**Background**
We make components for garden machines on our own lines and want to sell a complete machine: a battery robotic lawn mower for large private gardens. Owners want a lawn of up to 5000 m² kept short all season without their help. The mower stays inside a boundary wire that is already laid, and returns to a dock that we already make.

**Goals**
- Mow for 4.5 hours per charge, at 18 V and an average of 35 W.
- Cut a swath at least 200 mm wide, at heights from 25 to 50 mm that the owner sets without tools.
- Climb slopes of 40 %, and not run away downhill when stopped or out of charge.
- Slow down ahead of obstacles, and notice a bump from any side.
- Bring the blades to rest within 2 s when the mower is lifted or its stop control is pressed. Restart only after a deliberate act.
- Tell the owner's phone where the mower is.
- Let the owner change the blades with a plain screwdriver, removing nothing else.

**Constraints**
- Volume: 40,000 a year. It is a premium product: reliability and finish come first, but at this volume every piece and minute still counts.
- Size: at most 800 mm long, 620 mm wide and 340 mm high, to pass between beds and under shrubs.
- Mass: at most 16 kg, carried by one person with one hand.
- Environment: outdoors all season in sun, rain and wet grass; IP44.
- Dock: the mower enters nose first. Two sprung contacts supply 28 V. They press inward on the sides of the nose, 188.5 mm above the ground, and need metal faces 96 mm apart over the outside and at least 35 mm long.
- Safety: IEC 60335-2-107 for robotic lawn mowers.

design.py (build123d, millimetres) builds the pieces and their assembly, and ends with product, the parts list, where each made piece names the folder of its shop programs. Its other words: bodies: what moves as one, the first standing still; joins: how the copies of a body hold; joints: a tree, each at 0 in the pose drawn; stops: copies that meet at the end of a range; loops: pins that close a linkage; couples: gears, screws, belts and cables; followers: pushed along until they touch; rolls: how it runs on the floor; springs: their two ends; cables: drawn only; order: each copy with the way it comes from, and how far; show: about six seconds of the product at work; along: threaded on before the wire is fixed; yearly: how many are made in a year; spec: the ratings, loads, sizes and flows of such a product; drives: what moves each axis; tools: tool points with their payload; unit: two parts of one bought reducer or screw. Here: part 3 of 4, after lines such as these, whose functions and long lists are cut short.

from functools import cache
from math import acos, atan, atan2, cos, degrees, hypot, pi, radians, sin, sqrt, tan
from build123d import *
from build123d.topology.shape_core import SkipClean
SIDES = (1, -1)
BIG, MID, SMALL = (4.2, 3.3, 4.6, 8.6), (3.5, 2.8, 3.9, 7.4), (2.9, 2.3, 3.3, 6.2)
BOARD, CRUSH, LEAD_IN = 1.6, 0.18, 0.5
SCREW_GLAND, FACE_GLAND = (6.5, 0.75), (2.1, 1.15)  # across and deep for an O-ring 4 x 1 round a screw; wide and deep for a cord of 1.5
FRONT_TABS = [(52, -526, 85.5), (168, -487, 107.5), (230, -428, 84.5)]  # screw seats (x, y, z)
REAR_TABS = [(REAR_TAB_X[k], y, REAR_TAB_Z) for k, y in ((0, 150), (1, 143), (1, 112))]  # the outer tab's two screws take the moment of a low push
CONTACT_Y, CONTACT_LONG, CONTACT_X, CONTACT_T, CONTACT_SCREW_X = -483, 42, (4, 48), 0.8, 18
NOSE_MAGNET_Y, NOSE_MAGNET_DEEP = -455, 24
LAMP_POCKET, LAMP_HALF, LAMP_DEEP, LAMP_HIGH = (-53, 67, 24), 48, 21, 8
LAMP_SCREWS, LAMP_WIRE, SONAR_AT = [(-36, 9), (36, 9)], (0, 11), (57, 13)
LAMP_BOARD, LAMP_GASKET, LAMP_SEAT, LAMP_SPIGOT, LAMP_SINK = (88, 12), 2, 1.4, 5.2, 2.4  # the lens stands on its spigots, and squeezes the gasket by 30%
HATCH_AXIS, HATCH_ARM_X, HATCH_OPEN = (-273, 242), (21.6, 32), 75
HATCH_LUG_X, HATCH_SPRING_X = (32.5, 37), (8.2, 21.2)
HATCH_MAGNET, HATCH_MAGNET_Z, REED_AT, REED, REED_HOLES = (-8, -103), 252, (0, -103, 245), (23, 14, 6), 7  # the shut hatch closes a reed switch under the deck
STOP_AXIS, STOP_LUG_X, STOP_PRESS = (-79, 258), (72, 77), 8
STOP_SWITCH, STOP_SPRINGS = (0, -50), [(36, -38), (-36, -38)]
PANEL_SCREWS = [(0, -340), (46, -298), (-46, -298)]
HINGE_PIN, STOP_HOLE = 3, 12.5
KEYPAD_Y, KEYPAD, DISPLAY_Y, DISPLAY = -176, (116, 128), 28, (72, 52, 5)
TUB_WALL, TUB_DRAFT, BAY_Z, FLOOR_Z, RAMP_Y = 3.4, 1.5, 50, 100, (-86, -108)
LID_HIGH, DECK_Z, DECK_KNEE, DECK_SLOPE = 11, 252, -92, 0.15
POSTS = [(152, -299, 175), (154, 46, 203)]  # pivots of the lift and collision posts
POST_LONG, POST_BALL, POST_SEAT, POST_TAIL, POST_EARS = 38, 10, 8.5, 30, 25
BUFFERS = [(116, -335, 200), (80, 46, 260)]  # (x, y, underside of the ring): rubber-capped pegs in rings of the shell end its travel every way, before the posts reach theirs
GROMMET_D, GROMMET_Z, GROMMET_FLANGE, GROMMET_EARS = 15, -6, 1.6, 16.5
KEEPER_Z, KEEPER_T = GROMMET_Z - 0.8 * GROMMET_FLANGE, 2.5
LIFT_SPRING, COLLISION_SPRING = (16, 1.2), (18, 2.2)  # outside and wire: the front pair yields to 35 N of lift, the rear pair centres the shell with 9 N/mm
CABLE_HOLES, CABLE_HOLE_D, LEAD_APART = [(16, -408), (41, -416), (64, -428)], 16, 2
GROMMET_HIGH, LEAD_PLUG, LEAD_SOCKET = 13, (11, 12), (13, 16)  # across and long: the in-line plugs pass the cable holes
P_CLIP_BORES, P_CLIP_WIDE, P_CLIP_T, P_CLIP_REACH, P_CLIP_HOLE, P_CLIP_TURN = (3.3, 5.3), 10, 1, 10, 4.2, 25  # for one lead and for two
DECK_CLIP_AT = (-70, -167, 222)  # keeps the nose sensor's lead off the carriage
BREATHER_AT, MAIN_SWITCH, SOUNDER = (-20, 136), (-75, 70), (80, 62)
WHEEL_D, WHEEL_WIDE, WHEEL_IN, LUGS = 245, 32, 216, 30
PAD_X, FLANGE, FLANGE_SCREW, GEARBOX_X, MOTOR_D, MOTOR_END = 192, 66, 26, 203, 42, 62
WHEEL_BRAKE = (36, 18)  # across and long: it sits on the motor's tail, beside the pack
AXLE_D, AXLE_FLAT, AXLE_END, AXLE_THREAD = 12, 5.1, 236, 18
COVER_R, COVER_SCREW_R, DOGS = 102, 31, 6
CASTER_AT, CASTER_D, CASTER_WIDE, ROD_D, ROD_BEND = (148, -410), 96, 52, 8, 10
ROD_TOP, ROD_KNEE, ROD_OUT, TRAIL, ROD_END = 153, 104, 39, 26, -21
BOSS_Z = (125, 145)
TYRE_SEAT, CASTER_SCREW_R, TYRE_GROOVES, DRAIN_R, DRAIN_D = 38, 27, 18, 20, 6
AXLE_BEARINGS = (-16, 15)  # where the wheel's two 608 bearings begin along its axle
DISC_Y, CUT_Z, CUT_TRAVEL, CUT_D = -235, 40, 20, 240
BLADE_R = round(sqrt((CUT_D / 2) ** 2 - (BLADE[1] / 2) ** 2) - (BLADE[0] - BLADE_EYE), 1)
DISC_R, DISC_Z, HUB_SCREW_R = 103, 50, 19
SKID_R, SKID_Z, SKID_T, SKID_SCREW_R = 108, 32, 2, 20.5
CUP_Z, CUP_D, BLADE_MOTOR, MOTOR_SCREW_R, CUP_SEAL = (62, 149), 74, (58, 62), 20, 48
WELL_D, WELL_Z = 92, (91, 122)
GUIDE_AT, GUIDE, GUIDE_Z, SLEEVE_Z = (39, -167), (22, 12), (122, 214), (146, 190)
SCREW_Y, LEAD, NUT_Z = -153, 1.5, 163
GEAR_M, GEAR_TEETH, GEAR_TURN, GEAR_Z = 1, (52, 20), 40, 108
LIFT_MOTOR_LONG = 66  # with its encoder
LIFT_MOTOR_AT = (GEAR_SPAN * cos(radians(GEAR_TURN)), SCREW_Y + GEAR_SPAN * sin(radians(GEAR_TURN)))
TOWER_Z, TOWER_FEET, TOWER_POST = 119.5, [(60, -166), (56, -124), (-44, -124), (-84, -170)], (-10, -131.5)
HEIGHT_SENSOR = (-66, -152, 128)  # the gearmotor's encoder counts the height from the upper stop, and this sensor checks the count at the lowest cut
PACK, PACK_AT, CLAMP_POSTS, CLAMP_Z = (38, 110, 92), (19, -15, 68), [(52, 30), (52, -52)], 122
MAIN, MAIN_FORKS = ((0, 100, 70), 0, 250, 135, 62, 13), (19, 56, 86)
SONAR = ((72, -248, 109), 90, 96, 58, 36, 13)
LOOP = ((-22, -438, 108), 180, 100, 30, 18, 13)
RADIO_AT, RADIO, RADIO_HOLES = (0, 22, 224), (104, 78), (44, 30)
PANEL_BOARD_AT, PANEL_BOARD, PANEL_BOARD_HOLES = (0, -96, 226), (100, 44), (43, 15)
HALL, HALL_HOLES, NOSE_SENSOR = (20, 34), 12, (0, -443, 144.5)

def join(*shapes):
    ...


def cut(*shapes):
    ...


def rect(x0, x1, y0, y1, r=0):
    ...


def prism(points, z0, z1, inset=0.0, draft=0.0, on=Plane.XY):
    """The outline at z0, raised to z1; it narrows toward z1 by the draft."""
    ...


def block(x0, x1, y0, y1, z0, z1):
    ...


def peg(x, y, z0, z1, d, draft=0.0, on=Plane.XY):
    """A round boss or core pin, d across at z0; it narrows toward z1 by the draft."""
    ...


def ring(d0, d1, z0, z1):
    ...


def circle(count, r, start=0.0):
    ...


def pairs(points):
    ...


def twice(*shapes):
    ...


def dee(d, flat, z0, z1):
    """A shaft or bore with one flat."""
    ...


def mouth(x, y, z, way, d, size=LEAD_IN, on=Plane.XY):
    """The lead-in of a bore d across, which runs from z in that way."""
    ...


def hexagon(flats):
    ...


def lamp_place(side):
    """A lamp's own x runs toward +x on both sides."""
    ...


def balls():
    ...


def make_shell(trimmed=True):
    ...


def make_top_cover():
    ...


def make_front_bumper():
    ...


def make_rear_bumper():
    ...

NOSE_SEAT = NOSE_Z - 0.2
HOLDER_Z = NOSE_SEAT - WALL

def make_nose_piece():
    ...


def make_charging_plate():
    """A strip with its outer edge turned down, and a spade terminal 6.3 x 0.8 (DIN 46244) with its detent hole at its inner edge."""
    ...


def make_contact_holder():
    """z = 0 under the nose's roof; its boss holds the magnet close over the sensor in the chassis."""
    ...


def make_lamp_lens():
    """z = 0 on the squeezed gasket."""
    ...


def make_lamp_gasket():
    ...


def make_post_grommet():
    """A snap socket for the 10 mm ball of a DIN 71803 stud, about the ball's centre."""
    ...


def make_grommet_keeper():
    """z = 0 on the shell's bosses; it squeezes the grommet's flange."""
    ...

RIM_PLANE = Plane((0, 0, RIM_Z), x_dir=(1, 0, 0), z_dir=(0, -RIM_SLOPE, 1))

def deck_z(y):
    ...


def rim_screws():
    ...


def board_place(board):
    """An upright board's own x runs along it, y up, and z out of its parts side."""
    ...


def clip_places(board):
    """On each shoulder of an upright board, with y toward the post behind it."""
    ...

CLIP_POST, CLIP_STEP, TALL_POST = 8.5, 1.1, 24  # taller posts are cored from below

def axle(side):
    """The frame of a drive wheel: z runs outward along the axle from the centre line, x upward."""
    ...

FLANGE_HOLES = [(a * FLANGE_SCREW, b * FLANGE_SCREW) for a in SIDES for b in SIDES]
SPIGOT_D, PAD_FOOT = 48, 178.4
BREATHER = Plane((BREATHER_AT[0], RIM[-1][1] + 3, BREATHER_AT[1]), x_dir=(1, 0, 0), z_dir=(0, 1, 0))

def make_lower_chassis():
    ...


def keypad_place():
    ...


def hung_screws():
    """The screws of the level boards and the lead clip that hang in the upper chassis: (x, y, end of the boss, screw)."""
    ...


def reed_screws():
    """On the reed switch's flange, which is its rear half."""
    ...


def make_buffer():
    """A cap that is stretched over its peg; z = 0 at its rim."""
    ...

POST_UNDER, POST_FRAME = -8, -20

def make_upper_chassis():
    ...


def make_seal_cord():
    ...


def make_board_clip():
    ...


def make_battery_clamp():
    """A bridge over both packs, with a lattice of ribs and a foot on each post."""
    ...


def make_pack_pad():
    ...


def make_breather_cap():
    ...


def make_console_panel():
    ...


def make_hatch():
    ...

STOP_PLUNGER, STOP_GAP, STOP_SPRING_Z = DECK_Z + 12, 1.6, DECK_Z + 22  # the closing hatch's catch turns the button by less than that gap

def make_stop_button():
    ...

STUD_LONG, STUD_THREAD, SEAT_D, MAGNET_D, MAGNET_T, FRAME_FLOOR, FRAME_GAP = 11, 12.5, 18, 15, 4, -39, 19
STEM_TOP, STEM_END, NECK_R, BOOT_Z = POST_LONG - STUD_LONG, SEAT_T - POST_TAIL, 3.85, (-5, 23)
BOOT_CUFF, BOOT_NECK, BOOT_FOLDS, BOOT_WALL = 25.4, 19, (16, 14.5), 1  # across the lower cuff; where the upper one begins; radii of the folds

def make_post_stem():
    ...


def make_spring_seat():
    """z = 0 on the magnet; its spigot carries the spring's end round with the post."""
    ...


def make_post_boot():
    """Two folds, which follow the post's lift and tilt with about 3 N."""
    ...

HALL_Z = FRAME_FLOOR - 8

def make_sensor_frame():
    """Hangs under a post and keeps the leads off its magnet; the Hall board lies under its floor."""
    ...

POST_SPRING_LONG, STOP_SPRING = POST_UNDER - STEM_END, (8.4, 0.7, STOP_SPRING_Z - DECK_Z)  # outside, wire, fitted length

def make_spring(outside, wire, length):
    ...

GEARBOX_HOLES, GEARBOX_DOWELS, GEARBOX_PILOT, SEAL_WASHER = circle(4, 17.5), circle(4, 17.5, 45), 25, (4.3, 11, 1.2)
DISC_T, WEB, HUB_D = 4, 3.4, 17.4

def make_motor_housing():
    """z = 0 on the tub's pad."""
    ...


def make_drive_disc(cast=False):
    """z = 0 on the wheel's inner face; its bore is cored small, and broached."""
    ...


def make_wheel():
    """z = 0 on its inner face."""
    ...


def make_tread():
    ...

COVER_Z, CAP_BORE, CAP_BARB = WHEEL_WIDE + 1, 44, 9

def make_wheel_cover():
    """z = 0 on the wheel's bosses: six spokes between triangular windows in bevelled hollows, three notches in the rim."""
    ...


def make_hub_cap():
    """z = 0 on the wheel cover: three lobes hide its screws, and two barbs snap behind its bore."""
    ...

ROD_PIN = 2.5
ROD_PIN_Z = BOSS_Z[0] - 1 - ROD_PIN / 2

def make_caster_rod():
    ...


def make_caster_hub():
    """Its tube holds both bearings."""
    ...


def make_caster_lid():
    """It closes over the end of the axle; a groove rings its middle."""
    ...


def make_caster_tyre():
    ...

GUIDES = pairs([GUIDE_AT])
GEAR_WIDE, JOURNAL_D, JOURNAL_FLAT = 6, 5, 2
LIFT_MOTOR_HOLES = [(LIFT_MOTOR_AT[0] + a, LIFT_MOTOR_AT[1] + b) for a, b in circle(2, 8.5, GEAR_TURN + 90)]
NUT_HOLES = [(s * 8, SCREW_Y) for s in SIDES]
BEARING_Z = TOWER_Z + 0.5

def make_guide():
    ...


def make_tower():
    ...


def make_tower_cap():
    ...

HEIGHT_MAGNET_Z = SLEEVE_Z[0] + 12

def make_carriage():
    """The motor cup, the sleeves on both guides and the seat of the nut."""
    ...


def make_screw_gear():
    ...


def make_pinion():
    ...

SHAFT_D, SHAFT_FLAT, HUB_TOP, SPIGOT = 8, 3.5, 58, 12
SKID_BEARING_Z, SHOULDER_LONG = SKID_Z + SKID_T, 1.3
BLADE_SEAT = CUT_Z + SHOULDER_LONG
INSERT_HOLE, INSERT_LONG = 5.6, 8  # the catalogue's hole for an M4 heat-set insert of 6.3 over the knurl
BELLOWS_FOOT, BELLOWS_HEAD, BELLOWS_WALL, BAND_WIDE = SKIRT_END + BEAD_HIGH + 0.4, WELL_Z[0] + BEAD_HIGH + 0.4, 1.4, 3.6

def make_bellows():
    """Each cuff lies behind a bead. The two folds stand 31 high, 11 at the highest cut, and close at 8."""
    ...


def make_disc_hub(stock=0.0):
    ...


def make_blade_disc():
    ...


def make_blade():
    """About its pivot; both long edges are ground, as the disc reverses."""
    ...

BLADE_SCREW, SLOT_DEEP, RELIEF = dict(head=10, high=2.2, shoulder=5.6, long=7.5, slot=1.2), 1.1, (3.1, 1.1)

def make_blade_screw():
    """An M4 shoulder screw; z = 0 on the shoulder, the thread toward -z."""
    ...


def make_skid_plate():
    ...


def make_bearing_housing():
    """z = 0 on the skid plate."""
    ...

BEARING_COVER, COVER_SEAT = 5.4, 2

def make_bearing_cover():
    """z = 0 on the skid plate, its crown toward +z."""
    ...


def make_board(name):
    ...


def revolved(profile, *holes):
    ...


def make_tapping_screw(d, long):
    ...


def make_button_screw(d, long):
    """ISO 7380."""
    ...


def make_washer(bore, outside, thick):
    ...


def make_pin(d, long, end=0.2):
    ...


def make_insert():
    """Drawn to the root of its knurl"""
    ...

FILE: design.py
def make_nut(d, flats, high):
    with BuildPart() as part:
        with BuildSketch() as section:
            RegularPolygon(flats / 2, 6, major_radius=False)
            Circle(d / 2, mode=Mode.SUBTRACT)
        extrude(section.sketch, high)
    return part.part


def make_lock_nut():
    """ISO 7040 M10."""
    with BuildPart() as part:
        join(make_nut(10, 16, 8.4), revolved([(5, 8.4), (7.5, 8.4), (6.4, 11.4), (5, 11.4)]))
    return part.part


def make_bearing(bore, outside, wide):
    """Inner and outer ring."""
    land = bore + 0.32 * (outside - bore)
    return make_washer(bore, land, wide), revolved([(land / 2 + 0.28, 0), (outside / 2 - 0.3, 0), (outside / 2, 0.3), (outside / 2, wide - 0.3), (outside / 2 - 0.3, wide), (land / 2 + 0.28, wide)])


def make_retainer(d):
    r = d / 2
    slits = [block(r - 1, r + 1.6, -0.4, 0.4, -1, 2).moved(Rot(0, 0, 60 * k)) for k in range(6)]
    return revolved([(r - 0.02, 0.9), (r + 1.8, 0), (r + 3.6, 0), (r + 3.6, 0.4), (r + 1.9, 0.4), (r - 0.02, 1.3)], *slits)


@cache
def make_o_ring(bore, cord):
    with BuildPart() as part:
        Torus((bore + cord) / 2, cord / 2)
    return part.part


def make_wheel_motor():
    """z = 0 on the gearbox's face."""
    r, end = MOTOR_D / 2, MOTOR_END - GEARBOX_X
    brake, tail = WHEEL_BRAKE[0] / 2, end - WHEEL_BRAKE[1]
    profile = [(0, tail), (brake, tail), (brake, end), (r - 1, end), (r - 1, end + 12), (r, end + 12), (r, -58), (r - 0.8, -58), (r - 0.8, -50), (r, -50), (r, -LEAD_IN), (r - LEAD_IN, 0), (GEARBOX_PILOT / 2, 0), (GEARBOX_PILOT / 2, 2 - LEAD_IN), (GEARBOX_PILOT / 2 - LEAD_IN, 2), (7.6, 2), (7.6, -20), (0, -20)]
    return revolved(profile, *[peg(x, y, 1, -10, 4) for x, y in GEARBOX_HOLES], *[hole for x, y in GEARBOX_DOWELS for hole in (peg(x, y, 1, -4, 4.05), mouth(x, y, 0, -1, 4.05))])


def make_wheel_shaft():
    seat, end = WHEEL_IN - DISC_T - GEARBOX_X, AXLE_END - GEARBOX_X - 2
    return revolved([(0, -19.9), (7.5, -19.9), (7.5, seat), (AXLE_D / 2, seat), (AXLE_D / 2, end - 0.9), (5.1, end), (5, end), (5, end + AXLE_THREAD - 1), (4.2, end + AXLE_THREAD), (0, end + AXLE_THREAD)], block(AXLE_FLAT, 9, -9, 9, seat, end + 1))


def make_blade_motor():
    """z = 0 on its flange, the shaft toward -z."""
    r, high = BLADE_MOTOR[0] / 2, BLADE_MOTOR[1]
    profile = [(5.1, -3), (11 - LEAD_IN, -3), (11, LEAD_IN - 3), (11, 0), (r, 0), (r, high, 1.5), (13, high), (12, high + 5, 2), (4, high + 5), (4, high + 7), (0, high + 7), (0, 20), (5.1, 20)]
    return revolved(profile, *[peg(x, y, -1, 9, 4) for x, y in circle(3, MOTOR_SCREW_R, 90)], peg(0, -MOTOR_SCREW_R, -1, 4, 4))


MOTOR_Z = CUP_Z[0] + 3


def make_blade_shaft():
    seat, end = HUB_TOP - MOTOR_Z, SKID_BEARING_Z + 0.6 - MOTOR_Z
    return revolved([(0, 19.9), (5, 19.9), (5, seat), (SHAFT_D / 2, seat), (SHAFT_D / 2, end + 0.8), (SHAFT_D / 2 - 0.8, end), (2, end), (2, end + 12), (0, end + 12)], block(SHAFT_FLAT, 9, -9, 9, end - 1, seat))


def make_lift_motor():
    holes = [peg(x - LIFT_MOTOR_AT[0], y - LIFT_MOTOR_AT[1], -1, 6, 3) for x, y in LIFT_MOTOR_HOLES]
    return revolved([(2.05, -2.5), (3.5, -2.5), (3.5, 0), (12.5, 0), (12.5, 25), (12.2, 25), (12.2, 56), (12.5, 56), (12.5, LIFT_MOTOR_LONG, 1), (0, LIFT_MOTOR_LONG), (0, 8), (2.05, 8)], *holes)


def make_lift_shaft():
    end = GEAR_Z - GUIDE_Z[0]
    return revolved([(0, 7.9), (2, 7.9), (2, end - 1.9), (1.4, end - 2.5), (0, end - 2.5)], block(1.5, 5, -5, 5, end - 3, end + GEAR_WIDE))


def make_lead_screw():
    seat, top = BEARING_Z + 5, GUIDE_Z[1] - 5.2
    r = JOURNAL_D / 2
    return revolved([(0, GEAR_Z - 2.5), (r - 0.6, GEAR_Z - 2.5), (r, GEAR_Z - 1.9), (r, BEARING_Z - 1), (r + 0.005, BEARING_Z), (r + 0.005, seat), (4, seat), (4, top), (r, top), (r, top + 7 - LEAD_IN), (r - LEAD_IN, top + 7), (0, top + 7)], block(JOURNAL_FLAT, 5, -5, 5, GEAR_Z - 3, GEAR_Z + GEAR_WIDE))


def make_lead_nut():
    return revolved([(4.03, -3.5), (11, -3.5), (11, 0), (5.1, 0), (5.1, 10), (4.03, 10)], *[peg(x, 0, -4, 1, 3.2) for x, _ in NUT_HOLES])


def make_pack():
    with BuildPart() as part:
        Box(*PACK, align=(Align.CENTER, Align.CENTER, Align.MIN))
        fillet(part.edges().filter_by(Axis.Y), 8)
    return part.part


def make_ball_stud():
    """DIN 71803 form C; z = 0 on its collar. It forms its own thread in the stem."""
    with BuildPart() as part:
        join(revolved([(0, -STUD_THREAD), (2.4, -STUD_THREAD), (3, 0.6 - STUD_THREAD), (3, 0), (3.9, 0), (3.9, 2.4), (2.5, 3.6), (2.5, STUD_LONG - 2), (0, STUD_LONG - 2)]), prism(hexagon(8), 0, 2.2))
        with Locations((0, 0, STUD_LONG)):
            Sphere(POST_BALL / 2)
    return part.part


def make_keypad():
    keys = [(x, y) for x in (-18, 0, 18) for y in (-54, -41, -28, -15)] + [(s * 43, y) for s in SIDES for y in (-48, -24)]
    with BuildPart() as part:
        with BuildSketch() as film:
            RectangleRounded(*KEYPAD, 8)
        extrude(film.sketch, 0.8)
        with BuildSketch(Plane.XY.offset(0.8)) as domes:
            with Locations(*keys):
                RectangleRounded(13, 9, 3)
        extrude(domes.sketch, 0.6)
        cut(prism(rect(-29, 29, DISPLAY_Y - 21, DISPLAY_Y + 21, 2), 0.4, 2))
    return part.part


def make_display():
    with BuildPart() as part:
        Box(*DISPLAY[:2], DISPLAY[2] - 0.1, align=(Align.CENTER, Align.CENTER, Align.MIN))
        fillet(part.edges().filter_by(Axis.Z), 1)
    return part.part


def make_stop_switch():
    return revolved([(0, -18), (5.2, -18), (5.2, -11), (6, -10.4), (6, 0), (8, 0), (8, 2), (5, 2), (5, 5), (2.55, 5), (2.55, -5.2), (0, -5.2)])


def make_reed_switch():
    """z = 0 on its top, over the reed."""
    long, wide, high = REED
    with BuildPart() as part:
        join(block(-long / 2, long / 2, -3, 3, -high, 0), block(-long / 2, long / 2, 0, wide - 3, -high, 2 - high))
        with Locations(*pairs([(REED_HOLES, wide / 2, 0)])):
            Hole(SMALL[2] / 2)
    return part.part.clean()


def make_stop_plunger():
    return revolved([(0, -2), (2.5, -2), (2.5, STOP_PLUNGER - DECK_Z, 1), (0, STOP_PLUNGER - DECK_Z)])


SWITCH_GASKET, SWITCH_SEAT = 1.5, 1  # as sold, and squeezed


def make_switch_gasket():
    with BuildPart() as part:
        with BuildSketch() as frame:
            Rectangle(22, 16)
            Rectangle(19, 12.7, mode=Mode.SUBTRACT)
        extrude(frame.sketch, SWITCH_GASKET)
    return part.part


def make_main_switch():
    with BuildPart() as part:
        join(block(-10.5, 10.5, -7.5, 7.5, 0, 2), block(-9.5, 9.5, -6.35, 6.35, -11, 0), prism([(-8.3, 2), (8.3, 2), (8.3, 5.1), (0, 3.1), (-8.3, 3.1)], -5, 5, on=Plane.XZ))
        join(*twice(block(3.1, 3.9, -2.4, 2.4, -17.1, -11), prism([(9.4, -2 - SWITCH_SEAT), (10.1, -2 - SWITCH_SEAT), (9.4, -8)], -3, 3, on=Plane.XZ)))
    return part.part.clean()


def make_sonar():
    """The transducer looks toward -y; its rubber seat plugs into the shelf."""
    with BuildPart() as part:
        join(block(-6, 6, -5, 5, 0, 10.5), peg(0, 0, 0, -5, 7.4), peg(0, 5.25, 5, 7, 9.6, on=Plane.XZ))
        cut(peg(0, 0, -6, 4, 3))
    return part.part.clean()


def make_sounder():
    """Its sealed port looks down."""
    return revolved([(3, 0), (15, 0), (15, 12, 1), (0, 12), (0, 4), (3, 4)])


def make_cable_grommet():
    r = CABLE_HOLE_D / 2
    profile = [(0, -3), (r + 2.5, -3, 1), (r + 2.5, 0), (r + 0.6, 0), (r + 0.6, TUB_WALL), (r + 1.8, TUB_WALL), (5.4, GROMMET_HIGH), (0, GROMMET_HIGH)]
    return revolved(profile, *[peg(s * LEAD_APART, 0, -4, GROMMET_HIGH, 2.3) for s in SIDES], peg(0, 0, GROMMET_HIGH - 4, GROMMET_HIGH + 1, 7.6))


def make_p_clip(bore):
    """z = 0 on its seat, about its screw. The loop hangs below, and the leads run along x."""
    half, r = P_CLIP_WIDE / 2, bore / 2 + P_CLIP_T
    with BuildPart() as part:
        with BuildSketch(Plane.YZ):
            with Locations((-half, 0)):
                Rectangle(half + P_CLIP_REACH, 2 * P_CLIP_T, align=(Align.MIN, Align.MAX))
            with Locations((P_CLIP_REACH, -r)):
                Circle(r)
                Circle(bore / 2, mode=Mode.SUBTRACT)
        extrude(amount=half, both=True)
        Hole(P_CLIP_HOLE / 2)
    return part.part.clean()


def make_lead_plug():
    """z = 0 on the grommet's tip, which grips its tail."""
    d, long = LEAD_PLUG
    return revolved([(0, -4), (4, -4), (4, 0), (d / 2, 0), (d / 2, long - LEAD_IN), (d / 2 - LEAD_IN, long), (0, long)], block(d / 2 - 1, d, -d, d, 4, long + 1))


def make_lead_socket():
    """z = 0 at its mouth; the plug's flat keys it."""
    (d, long), (plug, deep) = LEAD_SOCKET, LEAD_PLUG
    return revolved([(0, 0), (d / 2, 0), (d / 2, long - 2), (4.5, long), (0, long)], dee(plug + 0.1, plug / 2 - 0.95, -1, deep - 4))


HATCH_SPRING_TIPS = [(0, 20, deck_z(HATCH_AXIS[0] + 20) - HATCH_AXIS[1] + 0.52), (HATCH_ARM_X[0] + 4, 10.5, -10.9)]


def make_hatch_spring():
    """About the hinge's axis: its bridge bears on the deck, and a leg hooks under each arm. Wound 115 degrees when shut, it gives 0.2 N m."""
    (x0, x1), (foot, hook) = HATCH_SPRING_X, map(Vector, HATCH_SPRING_TIPS)
    wire = lambda a, b: Solid.make_cylinder(0.5, (b - a).length, Plane(a, z_dir=b - a))
    heel, knee = foot + Vector(x0 + 0.6, 0, 0), Vector(x1 - 0.6, hook.Y, hook.Z)
    with BuildPart() as part:
        join(*twice(ring(3.9, 6.1, x0, x1).moved(Plane.YZ.location), wire(Vector(heel.X, 1.6, 1.9), heel), wire(Vector(knee.X, -1.7, -1.8), knee), wire(knee - Vector(0.6, 0, 0), hook)))
        join(wire(foot - Vector(x0 + 1.2, 0, 0), foot + Vector(x0 + 1.2, 0, 0)))
    return part.part


# ---------------------------------------------------------------- places
FLIP = Rot(180, 0, 0)
AXLES = [axle(s) for s in SIDES]
CASTERS = [Pos(s * CASTER_AT[0], CASTER_AT[1]) for s in SIDES]
CASTER_WHEELS = [c * Pos(0, TRAIL, CASTER_D / 2) * Rot(0, 90, 0) for c in CASTERS]
AXLE_ENDS = [Pos(0, 0, AXLE_BEARINGS[1] + 7), Pos(0, 0, AXLE_BEARINGS[0]) * FLIP]
PIVOTS = [Pos(p) for p in pairs(POSTS)]
DISC = Pos(0, DISC_Y)
BLADES = [DISC * Rot(0, 0, 120 * k) * Pos(BLADE_R, 0) for k in range(3)]
LAMPS = [lamp_place(s) for s in SIDES]
CLIPS = [p for b in (MAIN, SONAR, LOOP) for p in clip_places(b)]
HALL_BOARDS = [*[p * Pos(0, 0, HALL_Z) * Rot(0, 0, 180 * (k % 2)) * Rot(0, 180, 0) for k, p in enumerate(PIVOTS)], Pos(NOSE_SENSOR) * Rot(0, 0, -90) * Rot(0, 180, 0), Pos(HEIGHT_SENSOR) * Rot(0, 0, 180)]
# P-clips under four screws of the front bumper keep the shell's leads off casters and blades
TWIN_CLIPS = [Pos(p) * Rot(0, 0, -s * P_CLIP_TURN) for p, s in zip(pairs(FRONT_TABS[:1]), SIDES)]
LEAD_CLIPS = [*[Pos(p) * Rot(0, 0, s * P_CLIP_TURN) for p, s in zip(pairs(FRONT_TABS[1:2]), SIDES)], Pos(DECK_CLIP_AT) * Rot(0, 0, 90)]
UNDER_CLIP = Pos(0, 0, -2 * P_CLIP_T)
GEAR_PLACE = Pos(0, SCREW_Y) * Rot(0, 0, GEAR_TURN)
PINION_PLACE = Pos(LIFT_MOTOR_AT) * Rot(0, 0, GEAR_TURN + 180 + 180 / GEAR_TEETH[1])
WHEEL_Z, DISH_Z = Pos(0, 0, WHEEL_IN), Pos(0, 0, WHEEL_IN + COVER_Z)
RADIO_PLACE, PANEL_BOARD_PLACE = Pos(RADIO_AT) * Rot(0, 180, 0), Pos(PANEL_BOARD_AT) * Rot(0, 180, 0)
STOP_PIN_LONG = 12

if __name__ == "__main__":
    big, mid, small = (lambda long, d=screw[0]: make_tapping_screw(d, long) for screw in (BIG, MID, SMALL))
    caster_inner, caster_outer = make_bearing(8, 22, 7)
    skid_inner, skid_outer = make_bearing(12, 28, 8)
    screw_inner, screw_outer = make_bearing(5, 16, 5)
    retainer, shim, pack, insert = make_retainer(ROD_D), make_washer(8.05, 12, 1), make_pack(), make_insert()
    wheel_motor, wheel_shaft, wheel_nut = make_wheel_motor(), make_wheel_shaft(), make_lock_nut()
    ball_stud, sonar, cable_grommet, lead_plug, lead_socket = make_ball_stud(), make_sonar(), make_cable_grommet(), make_lead_plug(), make_lead_socket()
    lift_spring, collision_spring, stop_spring = make_spring(*LIFT_SPRING, POST_SPRING_LONG), make_spring(*COLLISION_SPRING, POST_SPRING_LONG), make_spring(*STOP_SPRING)
    lead_clip, twin_clip = map(make_p_clip, P_CLIP_BORES)
    assembly = Compound(children=[
        Location() * make_lower_chassis(),  # Lower chassis-1
        Location() * make_upper_chassis(),  # Upper chassis-1
        RIM_PLANE.location * make_seal_cord(),  # Seal cord-1
        *[p * Pos(0, 0, 3.6) * big(16) for p in rim_screws()],  # Rim screw
        Location() * make_shell(),  # Shell-1
        Location() * make_top_cover(),  # Top cover-1
        Location() * make_front_bumper(),  # Front bumper-1
        Location() * make_rear_bumper(),  # Rear bumper-1
        *[p * FLIP * mid(16) for p in [UNDER_CLIP * Pos(q) for q in pairs(FRONT_TABS[:2])] + [Pos(q) for q in pairs(FRONT_TABS[2:])]],  # Front bumper screw
        *[p * twin_clip for p in TWIN_CLIPS],  # Twin lead clip
        *[p * lead_clip for p in LEAD_CLIPS],  # Lead clip
        UNDER_CLIP * Pos(DECK_CLIP_AT) * FLIP * mid(13),  # Lead clip screw-1
        *[Pos(p) * FLIP * mid(16) for p in pairs(REAR_TABS)],  # Rear bumper screw
        Location() * make_nose_piece(),  # Nose piece-1
        *[Pos(0, CONTACT_Y, NOSE_SEAT) * Rot(0, 0, a) * make_charging_plate() for a in (0, 180)],  # Charging plate
        Pos(0, CONTACT_Y, HOLDER_Z) * make_contact_holder(),  # Contact holder-1

        Pos(0, NOSE_MAGNET_Y, HOLDER_Z - NOSE_MAGNET_DEEP) * make_pin(8, 10),  # Nose magnet-1
        *[Pos(s * CONTACT_SCREW_X, CONTACT_Y, HOLDER_Z - 4.7) * FLIP * mid(13) for s in SIDES],  # Nose screw
        *[p * make_lamp_gasket() for p in LAMPS],  # Lamp gasket
        *[p * Pos(0, LAMP_SCREWS[0][1], LAMP_SEAT) * make_board("lamp") for p in LAMPS],  # Lamp board
        *[p * Pos(0, 0, LAMP_SEAT) * make_lamp_lens() for p in LAMPS],  # Lamp lens
        *[p * Pos(x, y, LAMP_SEAT + LAMP_HIGH - LAMP_SINK) * small(16) for p in LAMPS for x, y in LAMP_SCREWS],  # Lamp screw
        *[p * Pos(s * SONAR_AT[0], SONAR_AT[1]) * sonar for p, s in zip(LAMPS, SIDES)],  # Ultrasonic transducer
        *[Pos(p) * make_post_grommet() for p in balls()],  # Post grommet
        *[Pos(x, y, z + KEEPER_Z) * make_grommet_keeper() for x, y, z in balls()],  # Grommet keeper
        *[Pos(x, y + s * GROMMET_EARS, z + KEEPER_Z - KEEPER_T) * FLIP * small(9.5) for x, y, z in balls() for s in SIDES],  # Keeper screw
        *[p * make_post_stem() for p in PIVOTS],  # Post stem
        *[p * Pos(0, 0, STEM_TOP) * ball_stud for p in PIVOTS],  # Ball stud
        *[p * make_post_boot() for p in PIVOTS],  # Post boot
        *[p * Pos(0, 0, BOOT_Z[0] + 0.4) * make_washer(BOOT_CUFF - 0.1, BOOT_CUFF + 2, 2.5) for p in PIVOTS],  # Boot band
        *[Pos(p) * make_buffer() for p in pairs(BUFFERS)],  # Buffer
        *[p * Pos(0, 0, STEM_END) * lift_spring for p in PIVOTS[:2]],  # Lift spring
        *[p * Pos(0, 0, STEM_END) * collision_spring for p in PIVOTS[2:]],  # Collision spring
        *[p * Pos(0, 0, -POST_TAIL) * make_spring_seat() for p in PIVOTS],  # Spring seat
        *[p * Pos(0, 0, -POST_TAIL - MAGNET_T) * make_washer(3.7, MAGNET_D, MAGNET_T) for p in PIVOTS],  # Post magnet
        *[p * Pos(0, 0, -POST_TAIL - MAGNET_T) * FLIP * mid(16) for p in PIVOTS],  # Post screw
        *[p * make_sensor_frame() for p in PIVOTS],  # Sensor frame
        *[p * Pos(0, s * POST_EARS, POST_FRAME - 2.5) * FLIP * small(13) for p in PIVOTS for s in SIDES],  # Frame screw
        *[p * make_board("hall") for p in HALL_BOARDS],  # Hall board
        *[p * Pos(0, s * HALL_HOLES, BOARD) * small(9.5) for p in HALL_BOARDS for s in SIDES],  # Hall screw
        RADIO_PLACE * make_board("radio"),  # Radio board-1
        PANEL_BOARD_PLACE * make_board("display"),  # Display board-1
        *[Pos(x, y, z - BOARD) * FLIP * small(9.5) for x, y, z, _ in hung_screws()[:8]],  # Board screw
        keypad_place() * Pos(0, DISPLAY_Y, -DISPLAY[2]) * make_display(),  # Display-1
        keypad_place() * make_keypad(),  # Keypad-1
        Location() * make_console_panel(),  # Console panel-1
        *[Pos(x, y, deck_z(y) + 1.5 - SCREW_GLAND[1] / 2) * make_o_ring(4, 1) for x, y in PANEL_SCREWS],  # Panel O-ring
        *[Pos(x, y, deck_z(y) - 4.5) * FLIP * mid(16) for x, y in PANEL_SCREWS],  # Panel screw
        Location() * make_hatch(),  # Hatch-1
        Pos(*HATCH_MAGNET, HATCH_MAGNET_Z) * make_pin(6, 6),  # Hatch magnet-1
        Pos(REED_AT) * make_reed_switch(),  # Hatch switch-1
        *[Pos(x, y, z - 2) * FLIP * small(9.5) for x, y, z in reed_screws()],  # Hatch switch screw
        Pos(-40, *HATCH_AXIS) * Rot(0, 90, 0) * make_pin(HINGE_PIN, 80, LEAD_IN),  # Hatch pin-1
        Pos(0, *HATCH_AXIS) * make_hatch_spring(),  # Hatch spring-1
        Location() * make_stop_button(),  # Stop button-1
        *[Pos(s * STOP_LUG_X[0], *STOP_AXIS) * Rot(0, s * 90, 0) * make_pin(HINGE_PIN, STOP_PIN_LONG, LEAD_IN) for s in SIDES],  # Stop pin
        *[Pos(x, y, DECK_Z) * stop_spring for x, y in STOP_SPRINGS],  # Stop spring
        Pos(*STOP_SWITCH, DECK_Z - SCREW_GLAND[1] / 2) * make_o_ring(12, 1),  # Stop switch O-ring-1
        Pos(*STOP_SWITCH, DECK_Z) * make_stop_switch(),  # Stop switch-1
        Pos(*STOP_SWITCH, DECK_Z) * make_stop_plunger(),  # Stop plunger-1
        Pos(*STOP_SWITCH, DECK_Z - TUB_WALL - 3) * make_nut(12, 14, 3),  # Stop switch nut-1
        *[p * Pos(0, 0, GEARBOX_X) * wheel_motor for p in AXLES],  # Wheel gearmotor
        *[p * Pos(0, 0, GEARBOX_X) * wheel_shaft for p in AXLES],  # Wheel shaft
        *[p * Pos(0, 0, PAD_X) * make_motor_housing() for p in AXLES],  # Motor housing
        *[p * Pos(0, 0, PAD_X - 1) * make_o_ring(SPIGOT_D, 2.5) for p in AXLES],  # Motor O-ring
        *[p * Pos(0, 0, GEARBOX_X + FACE_GLAND[1] / 2) * make_o_ring(GEARBOX_PILOT, 1.5) for p in AXLES],  # Gearbox O-ring
        *[p * Pos(x, y, GEARBOX_X + 3) * make_washer(*SEAL_WASHER) for p in AXLES for x, y in GEARBOX_HOLES],  # Gearbox washer
        *[p * Pos(x, y, GEARBOX_X + 3 + SEAL_WASHER[2]) * make_button_screw(4, 10) for p in AXLES for x, y in GEARBOX_HOLES],  # Gearbox screw
        *[p * Pos(x, y, PAD_X + 3.5) * big(13) for p in AXLES for x, y in FLANGE_HOLES],  # Flange screw
        *[p * WHEEL_Z * make_drive_disc() for p in AXLES],  # Drive disc
        *[p * WHEEL_Z * make_wheel() for p in AXLES],  # Wheel
        *[p * WHEEL_Z * make_tread() for p in AXLES],  # Tread
        *[p * Pos(0, 0, AXLE_END) * make_washer(10.5, 20, 2) for p in AXLES],  # Wheel washer
        *[p * Pos(0, 0, AXLE_END + 2) * wheel_nut for p in AXLES],  # Wheel nut
        *[p * DISH_Z * make_wheel_cover() for p in AXLES],  # Wheel cover
        *[p * DISH_Z * Pos(x, y, 2.4) * mid(13) for p in AXLES for x, y in circle(3, COVER_SCREW_R, 30)],  # Cover screw
        *[p * DISH_Z * Pos(0, 0, 2.4) * make_hub_cap() for p in AXLES],  # Hub cap
        *[p * make_caster_rod() for p in CASTERS],  # Caster rod
        *[p * Pos(0, 0, z) * caster_inner for p in CASTERS for z in (BOSS_Z[0], BOSS_Z[1] - 7)],  # Caster inner ring
        *[p * Pos(0, 0, z) * caster_outer for p in CASTERS for z in (BOSS_Z[0], BOSS_Z[1] - 7)],  # Caster outer ring
        *[p * Pos(0, 0, BOSS_Z[0] + 7) * make_washer(8.2, 12, BOSS_Z[1] - BOSS_Z[0] - 14) for p in CASTERS],  # Caster spacer
        *[p * Pos(-6, 0, ROD_PIN_Z) * Rot(0, 90, 0) * make_pin(ROD_PIN, 12) for p in CASTERS],  # Caster pin
        *[p * Pos(0, 0, z) * shim for p in CASTERS for z in (BOSS_Z[0] - 1, BOSS_Z[1])],  # Caster shim
        *[p * Pos(0, 0, BOSS_Z[1] + 1) * retainer for p in CASTERS],  # Spindle retainer
        *[p * Pos(0, 0, z) * caster_inner for p in CASTER_WHEELS for z in AXLE_BEARINGS],  # Axle inner ring
        *[p * Pos(0, 0, z) * caster_outer for p in CASTER_WHEELS for z in AXLE_BEARINGS],  # Axle outer ring
        *[p * Pos(0, 0, AXLE_BEARINGS[0] + 7) * make_washer(8.2, 12, AXLE_BEARINGS[1] - AXLE_BEARINGS[0] - 7) for p in CASTER_WHEELS],  # Axle spacer
        *[p * end * shim for p in CASTER_WHEELS for end in AXLE_ENDS],  # Axle shim
        *[p * end * Pos(0, 0, 1) * retainer for p in CASTER_WHEELS for end in AXLE_ENDS],  # Axle retainer
        *[p * make_caster_hub() for p in CASTER_WHEELS],  # Caster hub
        *[p * FLIP * make_caster_lid() for p in CASTER_WHEELS],  # Caster lid
        *[p * make_caster_tyre() for p in CASTER_WHEELS],  # Caster tyre
        *[p * FLIP * Pos(x, y, 3) * mid(16) for p in CASTER_WHEELS for x, y in circle(3, CASTER_SCREW_R)],  # Caster screw
        Location() * make_tower(),  # Tower-1
        *[Pos(x, y, GUIDE_Z[0]) * big(16) for x, y in TOWER_FEET],  # Tower screw
        *[Pos(x, y, GUIDE_Z[0]) * make_guide() for x, y in GUIDES],  # Guide
        *[Pos(x, y, TOWER_Z) * FLIP * big(16) for x, y in GUIDES],  # Guide screw
        Location() * make_tower_cap(),  # Tower cap-1
        *[Pos(x, y, GUIDE_Z[1] + 2.8) * big(16) for x, y in (*GUIDES, TOWER_POST)],  # Cap screw
        Pos(0, SCREW_Y, BEARING_Z) * screw_inner,  # Lead screw inner ring-1
        Pos(0, SCREW_Y, BEARING_Z) * screw_outer,  # Lead screw outer ring-1
        GEAR_PLACE * make_lead_screw(),  # Lead screw-1
        Pos(0, SCREW_Y, NUT_Z) * make_lead_nut(),  # Lead nut-1
        *[Pos(x, y, NUT_Z - 3.5) * FLIP * small(9.5) for x, y in NUT_HOLES],  # Nut screw
        GEAR_PLACE * Pos(0, 0, GEAR_Z) * make_screw_gear(),  # Screw gear-1
        GEAR_PLACE * Pos(0, 0, GEAR_Z) * FLIP * make_retainer(JOURNAL_D),  # Gear retainer-1
        PINION_PLACE * Pos(0, 0, GEAR_Z) * make_pinion(),  # Pinion-1
        PINION_PLACE * Pos(0, 0, GEAR_Z) * FLIP * make_retainer(4),  # Pinion retainer-1
        Pos(*LIFT_MOTOR_AT, GUIDE_Z[0]) * make_lift_motor(),  # Height gearmotor-1
        PINION_PLACE * Pos(0, 0, GUIDE_Z[0]) * make_lift_shaft(),  # Height shaft-1
        *[Pos(x, y, TOWER_Z) * FLIP * make_button_screw(3, 6) for x, y in LIFT_MOTOR_HOLES],  # Height motor screw
        Location() * make_carriage(),  # Carriage-1
        Pos(*HEIGHT_SENSOR[:2], HEIGHT_MAGNET_Z) * make_pin(6, 3),  # Height magnet-1
        DISC * Pos(0, 0, MOTOR_Z) * make_blade_motor(),  # Blade motor-1
        DISC * Pos(0, 0, MOTOR_Z - FACE_GLAND[1] / 2) * make_o_ring(CUP_SEAL, 1.5),  # Blade motor O-ring-1
        DISC * Pos(0, 0, MOTOR_Z) * make_blade_shaft(),  # Blade shaft-1
        *[DISC * Pos(x, y, CUP_Z[0]) * FLIP * make_button_screw(4, 10) for x, y in circle(3, MOTOR_SCREW_R, 90)],  # Blade motor screw
        DISC * make_bellows(),  # Bellows-1
        DISC * Pos(0, 0, BELLOWS_HEAD + 1.6) * make_washer(WELL_D + 7, WELL_D + 9.4, BAND_WIDE),  # Upper bellows band-1
        DISC * Pos(0, 0, BELLOWS_FOOT + 0.4) * make_washer(CUP_D + 2.2, CUP_D + 4.6, BAND_WIDE),  # Lower bellows band-1
        DISC * make_disc_hub(),  # Disc hub-1
        DISC * make_blade_disc(),  # Blade disc-1
        *[DISC * Pos(x, y, DISC_Z) * FLIP * make_button_screw(4, 8) for x, y in circle(3, HUB_SCREW_R)],  # Disc screw
        *[p * Pos(0, 0, BLADE_SEAT) * FLIP * insert for p in BLADES],  # Blade insert
        *[p * Pos(0, 0, CUT_Z) * make_blade() for p in BLADES],  # Blade
        *[p * Pos(0, 0, BLADE_SEAT) * FLIP * make_blade_screw() for p in BLADES],  # Blade screw
        DISC * Pos(0, 0, SKID_BEARING_Z) * skid_inner,  # Skid inner ring-1
        DISC * Pos(0, 0, SKID_BEARING_Z) * skid_outer,  # Skid outer ring-1
        DISC * Pos(0, 0, SKID_BEARING_Z - 1.2) * make_washer(4.3, 16, 1.2),  # Shaft washer-1
        DISC * Pos(0, 0, SKID_BEARING_Z - 1.2) * FLIP * make_button_screw(4, 10),  # Shaft screw-1
        DISC * Pos(0, 0, SKID_BEARING_Z) * make_bearing_housing(),  # Bearing housing-1
        DISC * Pos(0, 0, SKID_Z) * make_skid_plate(),  # Skid plate-1
        DISC * Pos(0, 0, SKID_Z) * FLIP * make_bearing_cover(),  # Bearing cover-1
        *[DISC * Pos(x, y, SKID_Z - COVER_SEAT) * FLIP * mid(13) for x, y in circle(3, SKID_SCREW_R, 60)],  # Skid screw
        *[Pos(s * PACK_AT[0], *PACK_AT[1:]) * pack for s in SIDES],  # Battery pack
        Pos(0, PACK_AT[1], PACK_AT[2] + PACK[2]) * make_pack_pad(),  # Pack pad-1
        Location() * make_battery_clamp(),  # Battery clamp-1
        *[Pos(x, y, CLAMP_Z + 3) * big(16) for x, y in pairs(CLAMP_POSTS)],  # Clamp screw
        board_place(MAIN) * make_board("main"),  # Main board-1
        board_place(SONAR) * make_board("sonar"),  # Ultrasonic board-1
        board_place(LOOP) * make_board("loop"),  # Loop sensor board-1
        *[p * make_board_clip() for p in CLIPS],  # Board clip
        *[p * Pos(0, CLIP_POST, 2.5) * mid(13) for p in CLIPS],  # Clip screw
        Pos(*MAIN_SWITCH, BAY_Z - SWITCH_SEAT) * make_switch_gasket(),  # Main switch gasket-1
        Pos(*MAIN_SWITCH, BAY_Z - SWITCH_SEAT) * FLIP * make_main_switch(),  # Main switch-1
        Pos(*SOUNDER, BAY_Z + TUB_WALL) * make_sounder(),  # Sounder-1
        BREATHER.location * make_pin(20, 1),  # Breather membrane-1
        BREATHER.location * make_breather_cap(),  # Breather cap-1
        *[Pos(x, y, FLOOR_Z) * cable_grommet for x, y in CABLE_HOLES],  # Cable grommet
        *[Pos(x, y, FLOOR_Z + GROMMET_HIGH) * lead_plug for x, y in CABLE_HOLES],  # Lead plug
        *[Pos(x, y, FLOOR_Z + GROMMET_HIGH + 4) * lead_socket for x, y in CABLE_HOLES],  # Lead socket
    ])


# ---------------------------------------------------------------- product
def n(name, *numbers):
    """Copies of a piece by their numbers."""
    return [f"{name}-{k}" for k in numbers or (1,)]


def all_of(name, count, group=0):
    """The group-th run of count copies."""
    return n(name, *range(group * count + 1, (group + 1) * count + 1))


def made(name, material, finish, **more):
    return {name: {"folder": name.lower().replace(" ", "_"), "material": material, "finish": finish, **more}}


def bought(name, what, finish="stainless steel", **more):
    return {name: {"bought": what, "finish": finish, **more}}


def thread(male, d, pitch, start, end):
    return {"male": male, "d": d, "pitch": pitch, "from": list(start), "to": list(end)}


def put(copies, way=None, travel=40, **more):
    step = {"put": [copies] if isinstance(copies, str) else copies, **more}
    return {**step, "from": list(way), "travel": travel} if way else step


def group(name, *steps):
    return {"group": name, "steps": list(steps)}


def hinge(name, on, at, axis, moves=None, **more):
    return {"name": name, "type": "hinge", "on": on, "moves": moves or name, "at": list(at), "axis": list(axis), **more}


UP, DOWN, X, Y = (0, 0, 1), (0, 0, -1), (1, 0, 0), (0, 1, 0)
GREY, DARK, BLACK, RUBBER = "#7d8086 plastic", "#3c3e42 plastic", "#17181a plastic", "black rubber"
HANDS = list(enumerate(zip(("left", "right"), SIDES)))
POST_NAMES = ("left lift post", "right lift post", "left collision post", "right collision post")
POST_SPRINGS = all_of("Lift spring", 2) + all_of("Collision spring", 2)
WHEEL_MOTOR = "brushless gear motor 42 mm, 18 V 35 W, two stages 45:1, 1.2 ohm between phases, Hall sensors, with a spring-applied brake of 0.2 N m on its tail, held off with 2 W"
BLADE_MOTOR_NAME = "brushless motor 58 mm, 18 V 40 W, 2300 rpm, 8 poles, 1.2 ohm and 1.5 mH between phases, Hall sensors"
LIFT_MOTOR = "DC gear motor 25 mm, 18 V 3 W, 20:1, 300 rpm, with two-channel Hall encoder"
IN_LINE = "latching in-line connector 13 mm, four poles, 30 V 9 A, in three codings"
LEAD_SET, STOP_UNIT = "lead screw Tr8x1.5 with flange nut", "sealed plunger switch 12 mm, normally closed, 30 V 1 A"
SCREWS = {"4.2x16": ("Rim screw", "Tower screw", "Guide screw", "Cap screw", "Clamp screw"), "4.2x13": ("Flange screw",),
          "3.5x13": ("Nose screw", "Cover screw", "Skid screw", "Clip screw", "Lead clip screw"), "3.5x16": ("Post screw", "Panel screw", "Caster screw", "Front bumper screw", "Rear bumper screw"),
          "2.9x16": ("Lamp screw",), "2.9x13": ("Frame screw",), "2.9x9.5": ("Board screw", "Hall screw", "Nut screw", "Keeper screw", "Hatch switch screw")}

pieces = {
    **made("Shell", "ASA", GREY), **made("Top cover", "ASA", "#4a4e55 gloss plastic"), **made("Nose piece", "ASA", "#6c6f75 plastic"),
    **made("Front bumper", "PP", BLACK, grade="impact copolymer"), **made("Rear bumper", "PP", DARK, grade="impact copolymer"),  # black, UV-stabilised
    **made("Charging plate", "brass C260", "nickel"), **made("Contact holder", "PA6-GF30", BLACK), **made("Lamp lens", "PC", "clear"), **made("Lamp gasket", "foam", "black foam"),  # closed-cell EPDM
    **made("Post grommet", "rubber EPDM", RUBBER), **made("Post stem", "PA6-GF30", GREY), **made("Post boot", "rubber EPDM", RUBBER), **made("Buffer", "rubber EPDM", RUBBER),
    **made("Grommet keeper", "PA6-GF30", BLACK), **made("Spring seat", "PA6-GF30", BLACK), **made("Lift spring", "stainless steel 304", "stainless steel"), **made("Collision spring", "stainless steel 304", "stainless steel"),
    **made("Stop spring", "stainless steel 304", "stainless steel"), **made("Sensor frame", "PA6-GF30", BLACK),
    **made("Lower chassis", "ASA", DARK), **made("Upper chassis", "ASA", DARK), **made("Board clip", "PA6-GF30", BLACK),
    **made("Battery clamp", "PA6-GF30", DARK), **made("Pack pad", "foam", "black foam"), **made("Breather cap", "rubber EPDM", RUBBER),
    **made("Console panel", "ASA", "#1c1e21 gloss plastic"), **made("Hatch", "PC", "#1c1e21 gloss plastic"), **made("Stop button", "ASA", "#ee5a2c plastic"),
    **made("Motor housing", "PA6-GF30", BLACK), **made("Drive disc", "aluminium A380", "aluminium"), **made("Wheel", "PP-GF30", BLACK), **made("Tread", "TPE", RUBBER),
    **made("Wheel cover", "ASA", "#b4b7ba plastic"), **made("Hub cap", "PP", "#55585d plastic"),
    **made("Caster rod", "stainless steel 304", "stainless steel"), **made("Caster hub", "PA6", DARK), **made("Caster lid", "PA6", DARK), **made("Caster tyre", "rubber EPDM", RUBBER),
    **made("Tower", "PA6-GF30", BLACK), **made("Tower cap", "PA6-GF30", BLACK), **made("Guide", "aluminium 6063-T6", "anodised aluminium"), **made("Carriage", "PA6", BLACK),
    **made("Screw gear", "acetal (POM)", "white plastic"), **made("Pinion", "PA6", "white plastic"),
    **made("Bellows", "rubber EPDM", RUBBER), **made("Disc hub", "aluminium A380", "aluminium", threads=[thread(False, 4, 0.7, (x, y, DISC_Z + 3), (x, y, HUB_TOP)) for x, y in circle(3, HUB_SCREW_R)]),
    **made("Blade disc", "PA6-GF30", BLACK), **made("Blade", "stainless steel 420", "steel"), **made("Blade screw", "stainless steel 304", "stainless steel", threads=[thread(True, 4, 0.7, (0, 0, -RELIEF[1]), (0, 0, -BLADE_SCREW["long"]))]),
    **made("Skid plate", "aluminium 5052-H32", "aluminium"), **made("Bearing housing", "PA6-GF30", BLACK), **made("Bearing cover", "PA6-GF30", BLACK),
    **{k: v for name in ("Main", "Ultrasonic", "Loop sensor", "Radio", "Display", "Hall", "Lamp") for k, v in made(f"{name} board", "FR4", "green").items()},
    **{name: {"bought": f"TAPPING {size}", "finish": "stainless steel"} for size, names in SCREWS.items() for name in names},
    # Machine screws and blade screws carry a patch of thread lock, which isn't drawn
    **bought("Gearbox screw", "ISO7380 M4x10"), **bought("Blade motor screw", "ISO7380 M4x10"), **bought("Shaft screw", "ISO7380 M4x10"),
    **bought("Disc screw", "ISO7380 M4x8"), **bought("Height motor screw", "ISO7380 M3x6"),
    **bought("Blade insert", "heat-set insert M4 x 8, 6.3 over the knurl, for a 5.6 hole", "brass", material="brass C360", threads=[thread(False, 4, 0.7, (0, 0, 0), (0, 0, -INSERT_LONG))]),
    **bought("Wheel washer", "ISO7089 M10"), **bought("Wheel nut", "ISO7040 M10"), **bought("Shaft washer", "penny washer 4.3 x 16 x 1.2", material="stainless steel 304"),
    **bought("Hatch pin", "hinge pin 3 x 80, one end knurled to 3.2", material="stainless steel 304"), **bought("Stop pin", "hinge pin 3 x 12, one end knurled to 3.2", material="stainless steel 304"),
    **bought("Caster pin", "spring pin ISO 8752 2.5 x 12", material="stainless steel 304"),
    **bought("Caster inner ring", "BEARING 608-2RS", "steel"), **bought("Caster outer ring", "BEARING 608-2RS", "steel"), **bought("Skid inner ring", "BEARING 6001-2RS", "steel"), **bought("Skid outer ring", "BEARING 6001-2RS", "steel"),
    **bought("Lead screw inner ring", "BEARING 625-2RS", "steel"), **bought("Lead screw outer ring", "BEARING 625-2RS", "steel"), **bought("Caster spacer", "bearing spacer 8.2 x 12 x 6", material="stainless steel 304"), **bought("Caster shim", "shim ring 8 x 12 x 1", material="stainless steel 304"),
    **bought("Axle inner ring", "BEARING 608-2RS", "steel"), **bought("Axle outer ring", "BEARING 608-2RS", "steel"),
    **bought("Axle spacer", "bearing spacer 8.2 x 12 x 24", material="stainless steel 304"), **bought("Axle shim", "shim ring 8 x 12 x 1", material="stainless steel 304"),
    **bought("Spindle retainer", "push-on retaining clip for an 8 mm shaft", material="stainless spring steel 301"), **bought("Axle retainer", "push-on retaining clip for an 8 mm shaft", material="stainless spring steel 301"),
    **bought("Gear retainer", "push-on retaining clip for a 5 mm shaft", material="stainless spring steel 301"), **bought("Pinion retainer", "push-on retaining clip for a 4 mm shaft", material="stainless spring steel 301"),
    **bought("Seal cord", "EPDM foam seal cord 5 mm", "grey foam", material="foam", grams=18), **bought("Motor O-ring", "ORING 48x2.5", RUBBER), **bought("Gearbox O-ring", "ORING 25x1.5", RUBBER),
    **bought("Blade motor O-ring", "ORING 48x1.5", RUBBER), **bought("Panel O-ring", "ORING 4x1", RUBBER), **bought("Stop switch O-ring", "ORING 12x1", RUBBER),
    **bought("Gearbox washer", "bonded sealing washer 4.3 x 11 x 1.2, stainless with an NBR lip", material="stainless steel 304"),
    **bought("Wheel gearmotor", WHEEL_MOTOR, "zinc steel", grams=800, threads=[thread(False, 4, 0.7, (x, y, 0), (x, y, -10)) for x, y in GEARBOX_HOLES]),
    **bought("Wheel shaft", WHEEL_MOTOR, "steel", grams=65, threads=[thread(True, 10, 1.5, (0, 0, AXLE_END - GEARBOX_X - 2), (0, 0, AXLE_END - GEARBOX_X - 2 + AXLE_THREAD))]),
    **bought("Blade motor", BLADE_MOTOR_NAME, "zinc steel", grams=600, threads=[thread(False, 4, 0.7, (x, y, 0), (x, y, 9)) for x, y in circle(3, MOTOR_SCREW_R, 90)]),
    **bought("Blade shaft", BLADE_MOTOR_NAME, "steel", grams=34, threads=[thread(False, 4, 0.7, (0, 0, SKID_BEARING_Z + 0.6 - MOTOR_Z), (0, 0, SKID_BEARING_Z + 12.6 - MOTOR_Z))]),
    **bought("Height gearmotor", LIFT_MOTOR, "zinc steel", grams=94, threads=[thread(False, 3, 0.5, (x - LIFT_MOTOR_AT[0], y - LIFT_MOTOR_AT[1], 0), (x - LIFT_MOTOR_AT[0], y - LIFT_MOTOR_AT[1], 6)) for x, y in LIFT_MOTOR_HOLES]),
    **bought("Height shaft", LIFT_MOTOR, "steel", grams=3), **bought("Lead screw", LEAD_SET, grams=33), **bought("Lead nut", LEAD_SET, "brass", grams=12),
    **bought("Battery pack", "lithium-ion battery pack 18 V 5.2 Ah (5S2P 18650) with protection board and thermistor", "#1668c9 plastic", grams=650),
    **bought("Ball stud", "ball stud DIN 71803 C10 M6, blackened stainless", "blackened steel", material="stainless steel 304", grams=8, threads=[thread(True, 6, -1, (0, 0, 0), (0, 0, -STUD_THREAD))]),
    **bought("Post magnet", "ferrite ring magnet 15 x 3.7 x 4", "dark grey paint", grams=3.3), **bought("Nose magnet", "MAGNET 8x10", "nickel"), **bought("Height magnet", "MAGNET 6x3", "nickel"),
    **bought("Ultrasonic transducer", "sealed ultrasonic transducer 40 kHz, 10 mm, in its rubber seat", RUBBER, material="rubber", grams=4),
    **bought("Keypad", "membrane keypad, 16 keys, with window and a film tail of 1.0 pitch", DARK, material="PET", grams=20), **bought("Display", "monochrome LCD module 2.8 inch, 3.3 V, with a film tail of 1.0 pitch", "#9fb0a0 plastic", grams=28),
    **bought("Stop switch nut", "panel nut M12x1", "brass", threads=[thread(False, 12, 1, (0, 0, 0), (0, 0, 3))]),
    **bought("Stop switch", STOP_UNIT, BLACK, grams=6, threads=[thread(True, 12, 1, (0, 0, 0), (0, 0, -10.4))]), **bought("Stop plunger", STOP_UNIT, BLACK, grams=1),
    **bought("Hatch switch", "flange reed switch 23 x 14 x 6, normally open, 100 V 0.5 A", BLACK, grams=4), **bought("Hatch magnet", "MAGNET 6x6", "nickel"),
    **bought("Main switch", "sealed rocker switch 21 x 15, IP65, 30 V 6 A", BLACK, grams=5), **bought("Main switch gasket", "closed-cell panel gasket for a 21 x 15 rocker", "black foam", material="foam"),
    **bought("Sounder", "sealed piezo sounder 30 mm, 18 V 20 mA", BLACK, grams=8), **bought("Breather membrane", "self-adhesive vent disc 20 x 1, PTFE membrane on a polyester backing", "white plastic", material="PET", grams=0.4),
    **bought("Cable grommet", "conical grommet for a 16 mm hole and two leads of 2.5 to 3 mm", "grey rubber", material="rubber EPDM"),
    **{k: v for name, bore in zip(("Lead clip", "Twin lead clip"), P_CLIP_BORES) for k, v in bought(name, f"nylon P-clip {bore} mm, {P_CLIP_WIDE} wide, with a {P_CLIP_HOLE} hole", "white plastic", material="PA6").items()},
    **bought("Lead plug", IN_LINE, BLACK, material="PA6", grams=2), **bought("Lead socket", IN_LINE, BLACK, material="PA6", grams=3),
    **bought("Upper bellows band", "cable tie band clamp 3.6 x 370", BLACK, material="PA6", flexible=True), **bought("Lower bellows band", "cable tie band clamp 3.6 x 290", BLACK, material="PA6", flexible=True),
    **bought("Boot band", "cable tie band clamp 2.5 x 100", BLACK, material="PA6", flexible=True),
    **bought("Hatch spring", "double torsion spring 1 x 6, 2 x 12 turns", material="stainless spring steel 301", flexible=True),
}

bodies = {
    "chassis": ["Lower chassis-1"],
    "shell": ["Shell-1", "Top cover-1", "Front bumper-1", "Rear bumper-1", "Nose piece-1", "Contact holder-1", "Nose magnet-1", *all_of("Front bumper screw", 6), *all_of("Rear bumper screw", 6), *all_of("Lamp screw", 4), *all_of("Post grommet", 4), *all_of("Grommet keeper", 4), *all_of("Keeper screw", 8),
              *[c for name in ("Charging plate", "Nose screw", "Lamp gasket", "Lamp board", "Lamp lens", "Ultrasonic transducer", "Lead clip", "Twin lead clip") for c in all_of(name, 2)]],
    **{name: [f"{part}-{k + 1}" for part in ("Post stem", "Ball stud", "Spring seat", "Post magnet", "Post screw")] for k, name in enumerate(POST_NAMES)},
    **{f"{hand} wheel": [*[f"{part}-{k + 1}" for part in ("Wheel shaft", "Drive disc", "Wheel", "Tread", "Wheel washer", "Wheel nut", "Wheel cover", "Hub cap")], *all_of("Cover screw", 3, k)] for k, (hand, _) in HANDS},
    **{f"{hand} caster": [*[f"{part}-{k + 1}" for part in ("Caster rod", "Caster pin", "Caster spacer", "Axle spacer", "Spindle retainer")], *[c for part in ("Caster inner ring", "Caster shim", "Axle inner ring", "Axle shim", "Axle retainer") for c in all_of(part, 2, k)]] for k, (hand, _) in HANDS},
    **{f"{hand} caster wheel": [*[f"{part}-{k + 1}" for part in ("Caster hub", "Caster lid", "Caster tyre")], *all_of("Axle outer ring", 2, k), *all_of("Caster screw", 3, k)] for k, (hand, _) in HANDS},
    "carriage": ["Carriage-1", "Lead nut-1", "Height magnet-1", "Blade motor-1", "Blade motor O-ring-1", "Lower bellows band-1", *all_of("Nut screw", 2), *all_of("Blade motor screw", 3)],
    "lead screw": ["Lead screw-1", "Screw gear-1", "Gear retainer-1", "Lead screw inner ring-1"],
    "pinion": ["Pinion-1", "Height shaft-1", "Pinion retainer-1"],
    "blade disc": ["Blade shaft-1", "Disc hub-1", "Blade disc-1", "Skid inner ring-1", "Shaft washer-1", "Shaft screw-1", *[c for part in ("Disc screw", "Blade insert", "Blade screw") for c in all_of(part, 3)]],
    **{f"blade {k}": n("Blade", k) for k in (1, 2, 3)},
    "skid plate": ["Skid plate-1", "Skid outer ring-1", "Bearing housing-1", "Bearing cover-1", *all_of("Skid screw", 3)],
    "hatch": ["Hatch-1", "Hatch magnet-1"], "stop button": ["Stop button-1"], "stop plunger": ["Stop plunger-1"],
}

joins = [
    ["Top cover-1", "Shell-1", "snap"], ["Nose magnet-1", "Contact holder-1", "glue"], ["Height magnet-1", "Carriage-1", "glue"], ["Hatch magnet-1", "Hatch-1", "glue"],
    *[[c, "Shell-1", "press"] for c in all_of("Post grommet", 4) + all_of("Ultrasonic transducer", 2)],
    *[[c, "Upper chassis-1", "press"] for c in all_of("Post boot", 4) + all_of("Buffer", 4) + all_of("Stop pin", 2) + ["Hatch pin-1"]], *[[f"Boot band-{k}", f"Post boot-{k}", "clamp"] for k in (1, 2, 3, 4)],
    ["Keypad-1", "Upper chassis-1", "glue"], ["Display-1", "Upper chassis-1", "glue"], ["Sounder-1", "Lower chassis-1", "glue"], ["Pack pad-1", "Battery clamp-1", "glue"],
    *[[c, "Lower chassis-1", "press"] for c in all_of("Caster outer ring", 4) + all_of("Cable grommet", 3) + ["Breather cap-1"]], ["Main switch-1", "Lower chassis-1", "snap"], ["Breather membrane-1", "Lower chassis-1", "glue"],
    *[[f"Lead plug-{k}", f"Cable grommet-{k}", "press"] for k in (1, 2, 3)],
    *[[f"Tread-{k}", f"Wheel-{k}", "overmould"] for k in (1, 2)], *[[f"Hub cap-{k}", f"Wheel cover-{k}", "snap"] for k in (1, 2)],
    *[[c, f"Caster rod-{k + 1}", "press"] for k in (0, 1) for c in n("Caster pin", k + 1) + n("Spindle retainer", k + 1) + all_of("Axle retainer", 2, k)],
    *[[c, f"Caster hub-{k + 1}", "press"] for k in (0, 1) for c in all_of("Axle outer ring", 2, k)],
    ["Lead screw outer ring-1", "Tower-1", "press"], ["Lead screw inner ring-1", "Lead screw-1", "press"], ["Gear retainer-1", "Lead screw-1", "press"], ["Pinion retainer-1", "Height shaft-1", "press"],
    ["Skid outer ring-1", "Bearing housing-1", "press"], *[[c, "Blade disc-1", "press"] for c in all_of("Blade insert", 3)],  # the knurled inserts are melted in
    ["Upper bellows band-1", "Bellows-1", "clamp"], ["Lower bellows band-1", "Carriage-1", "tie"], ["Bellows-1", "Lower chassis-1", "clamp"],  # the lower band clamps the bellows' cuff on the motor cup
]

SHELL_PIVOT = (0, balls()[2][1], (balls()[0][2] + balls()[2][2]) / 2)
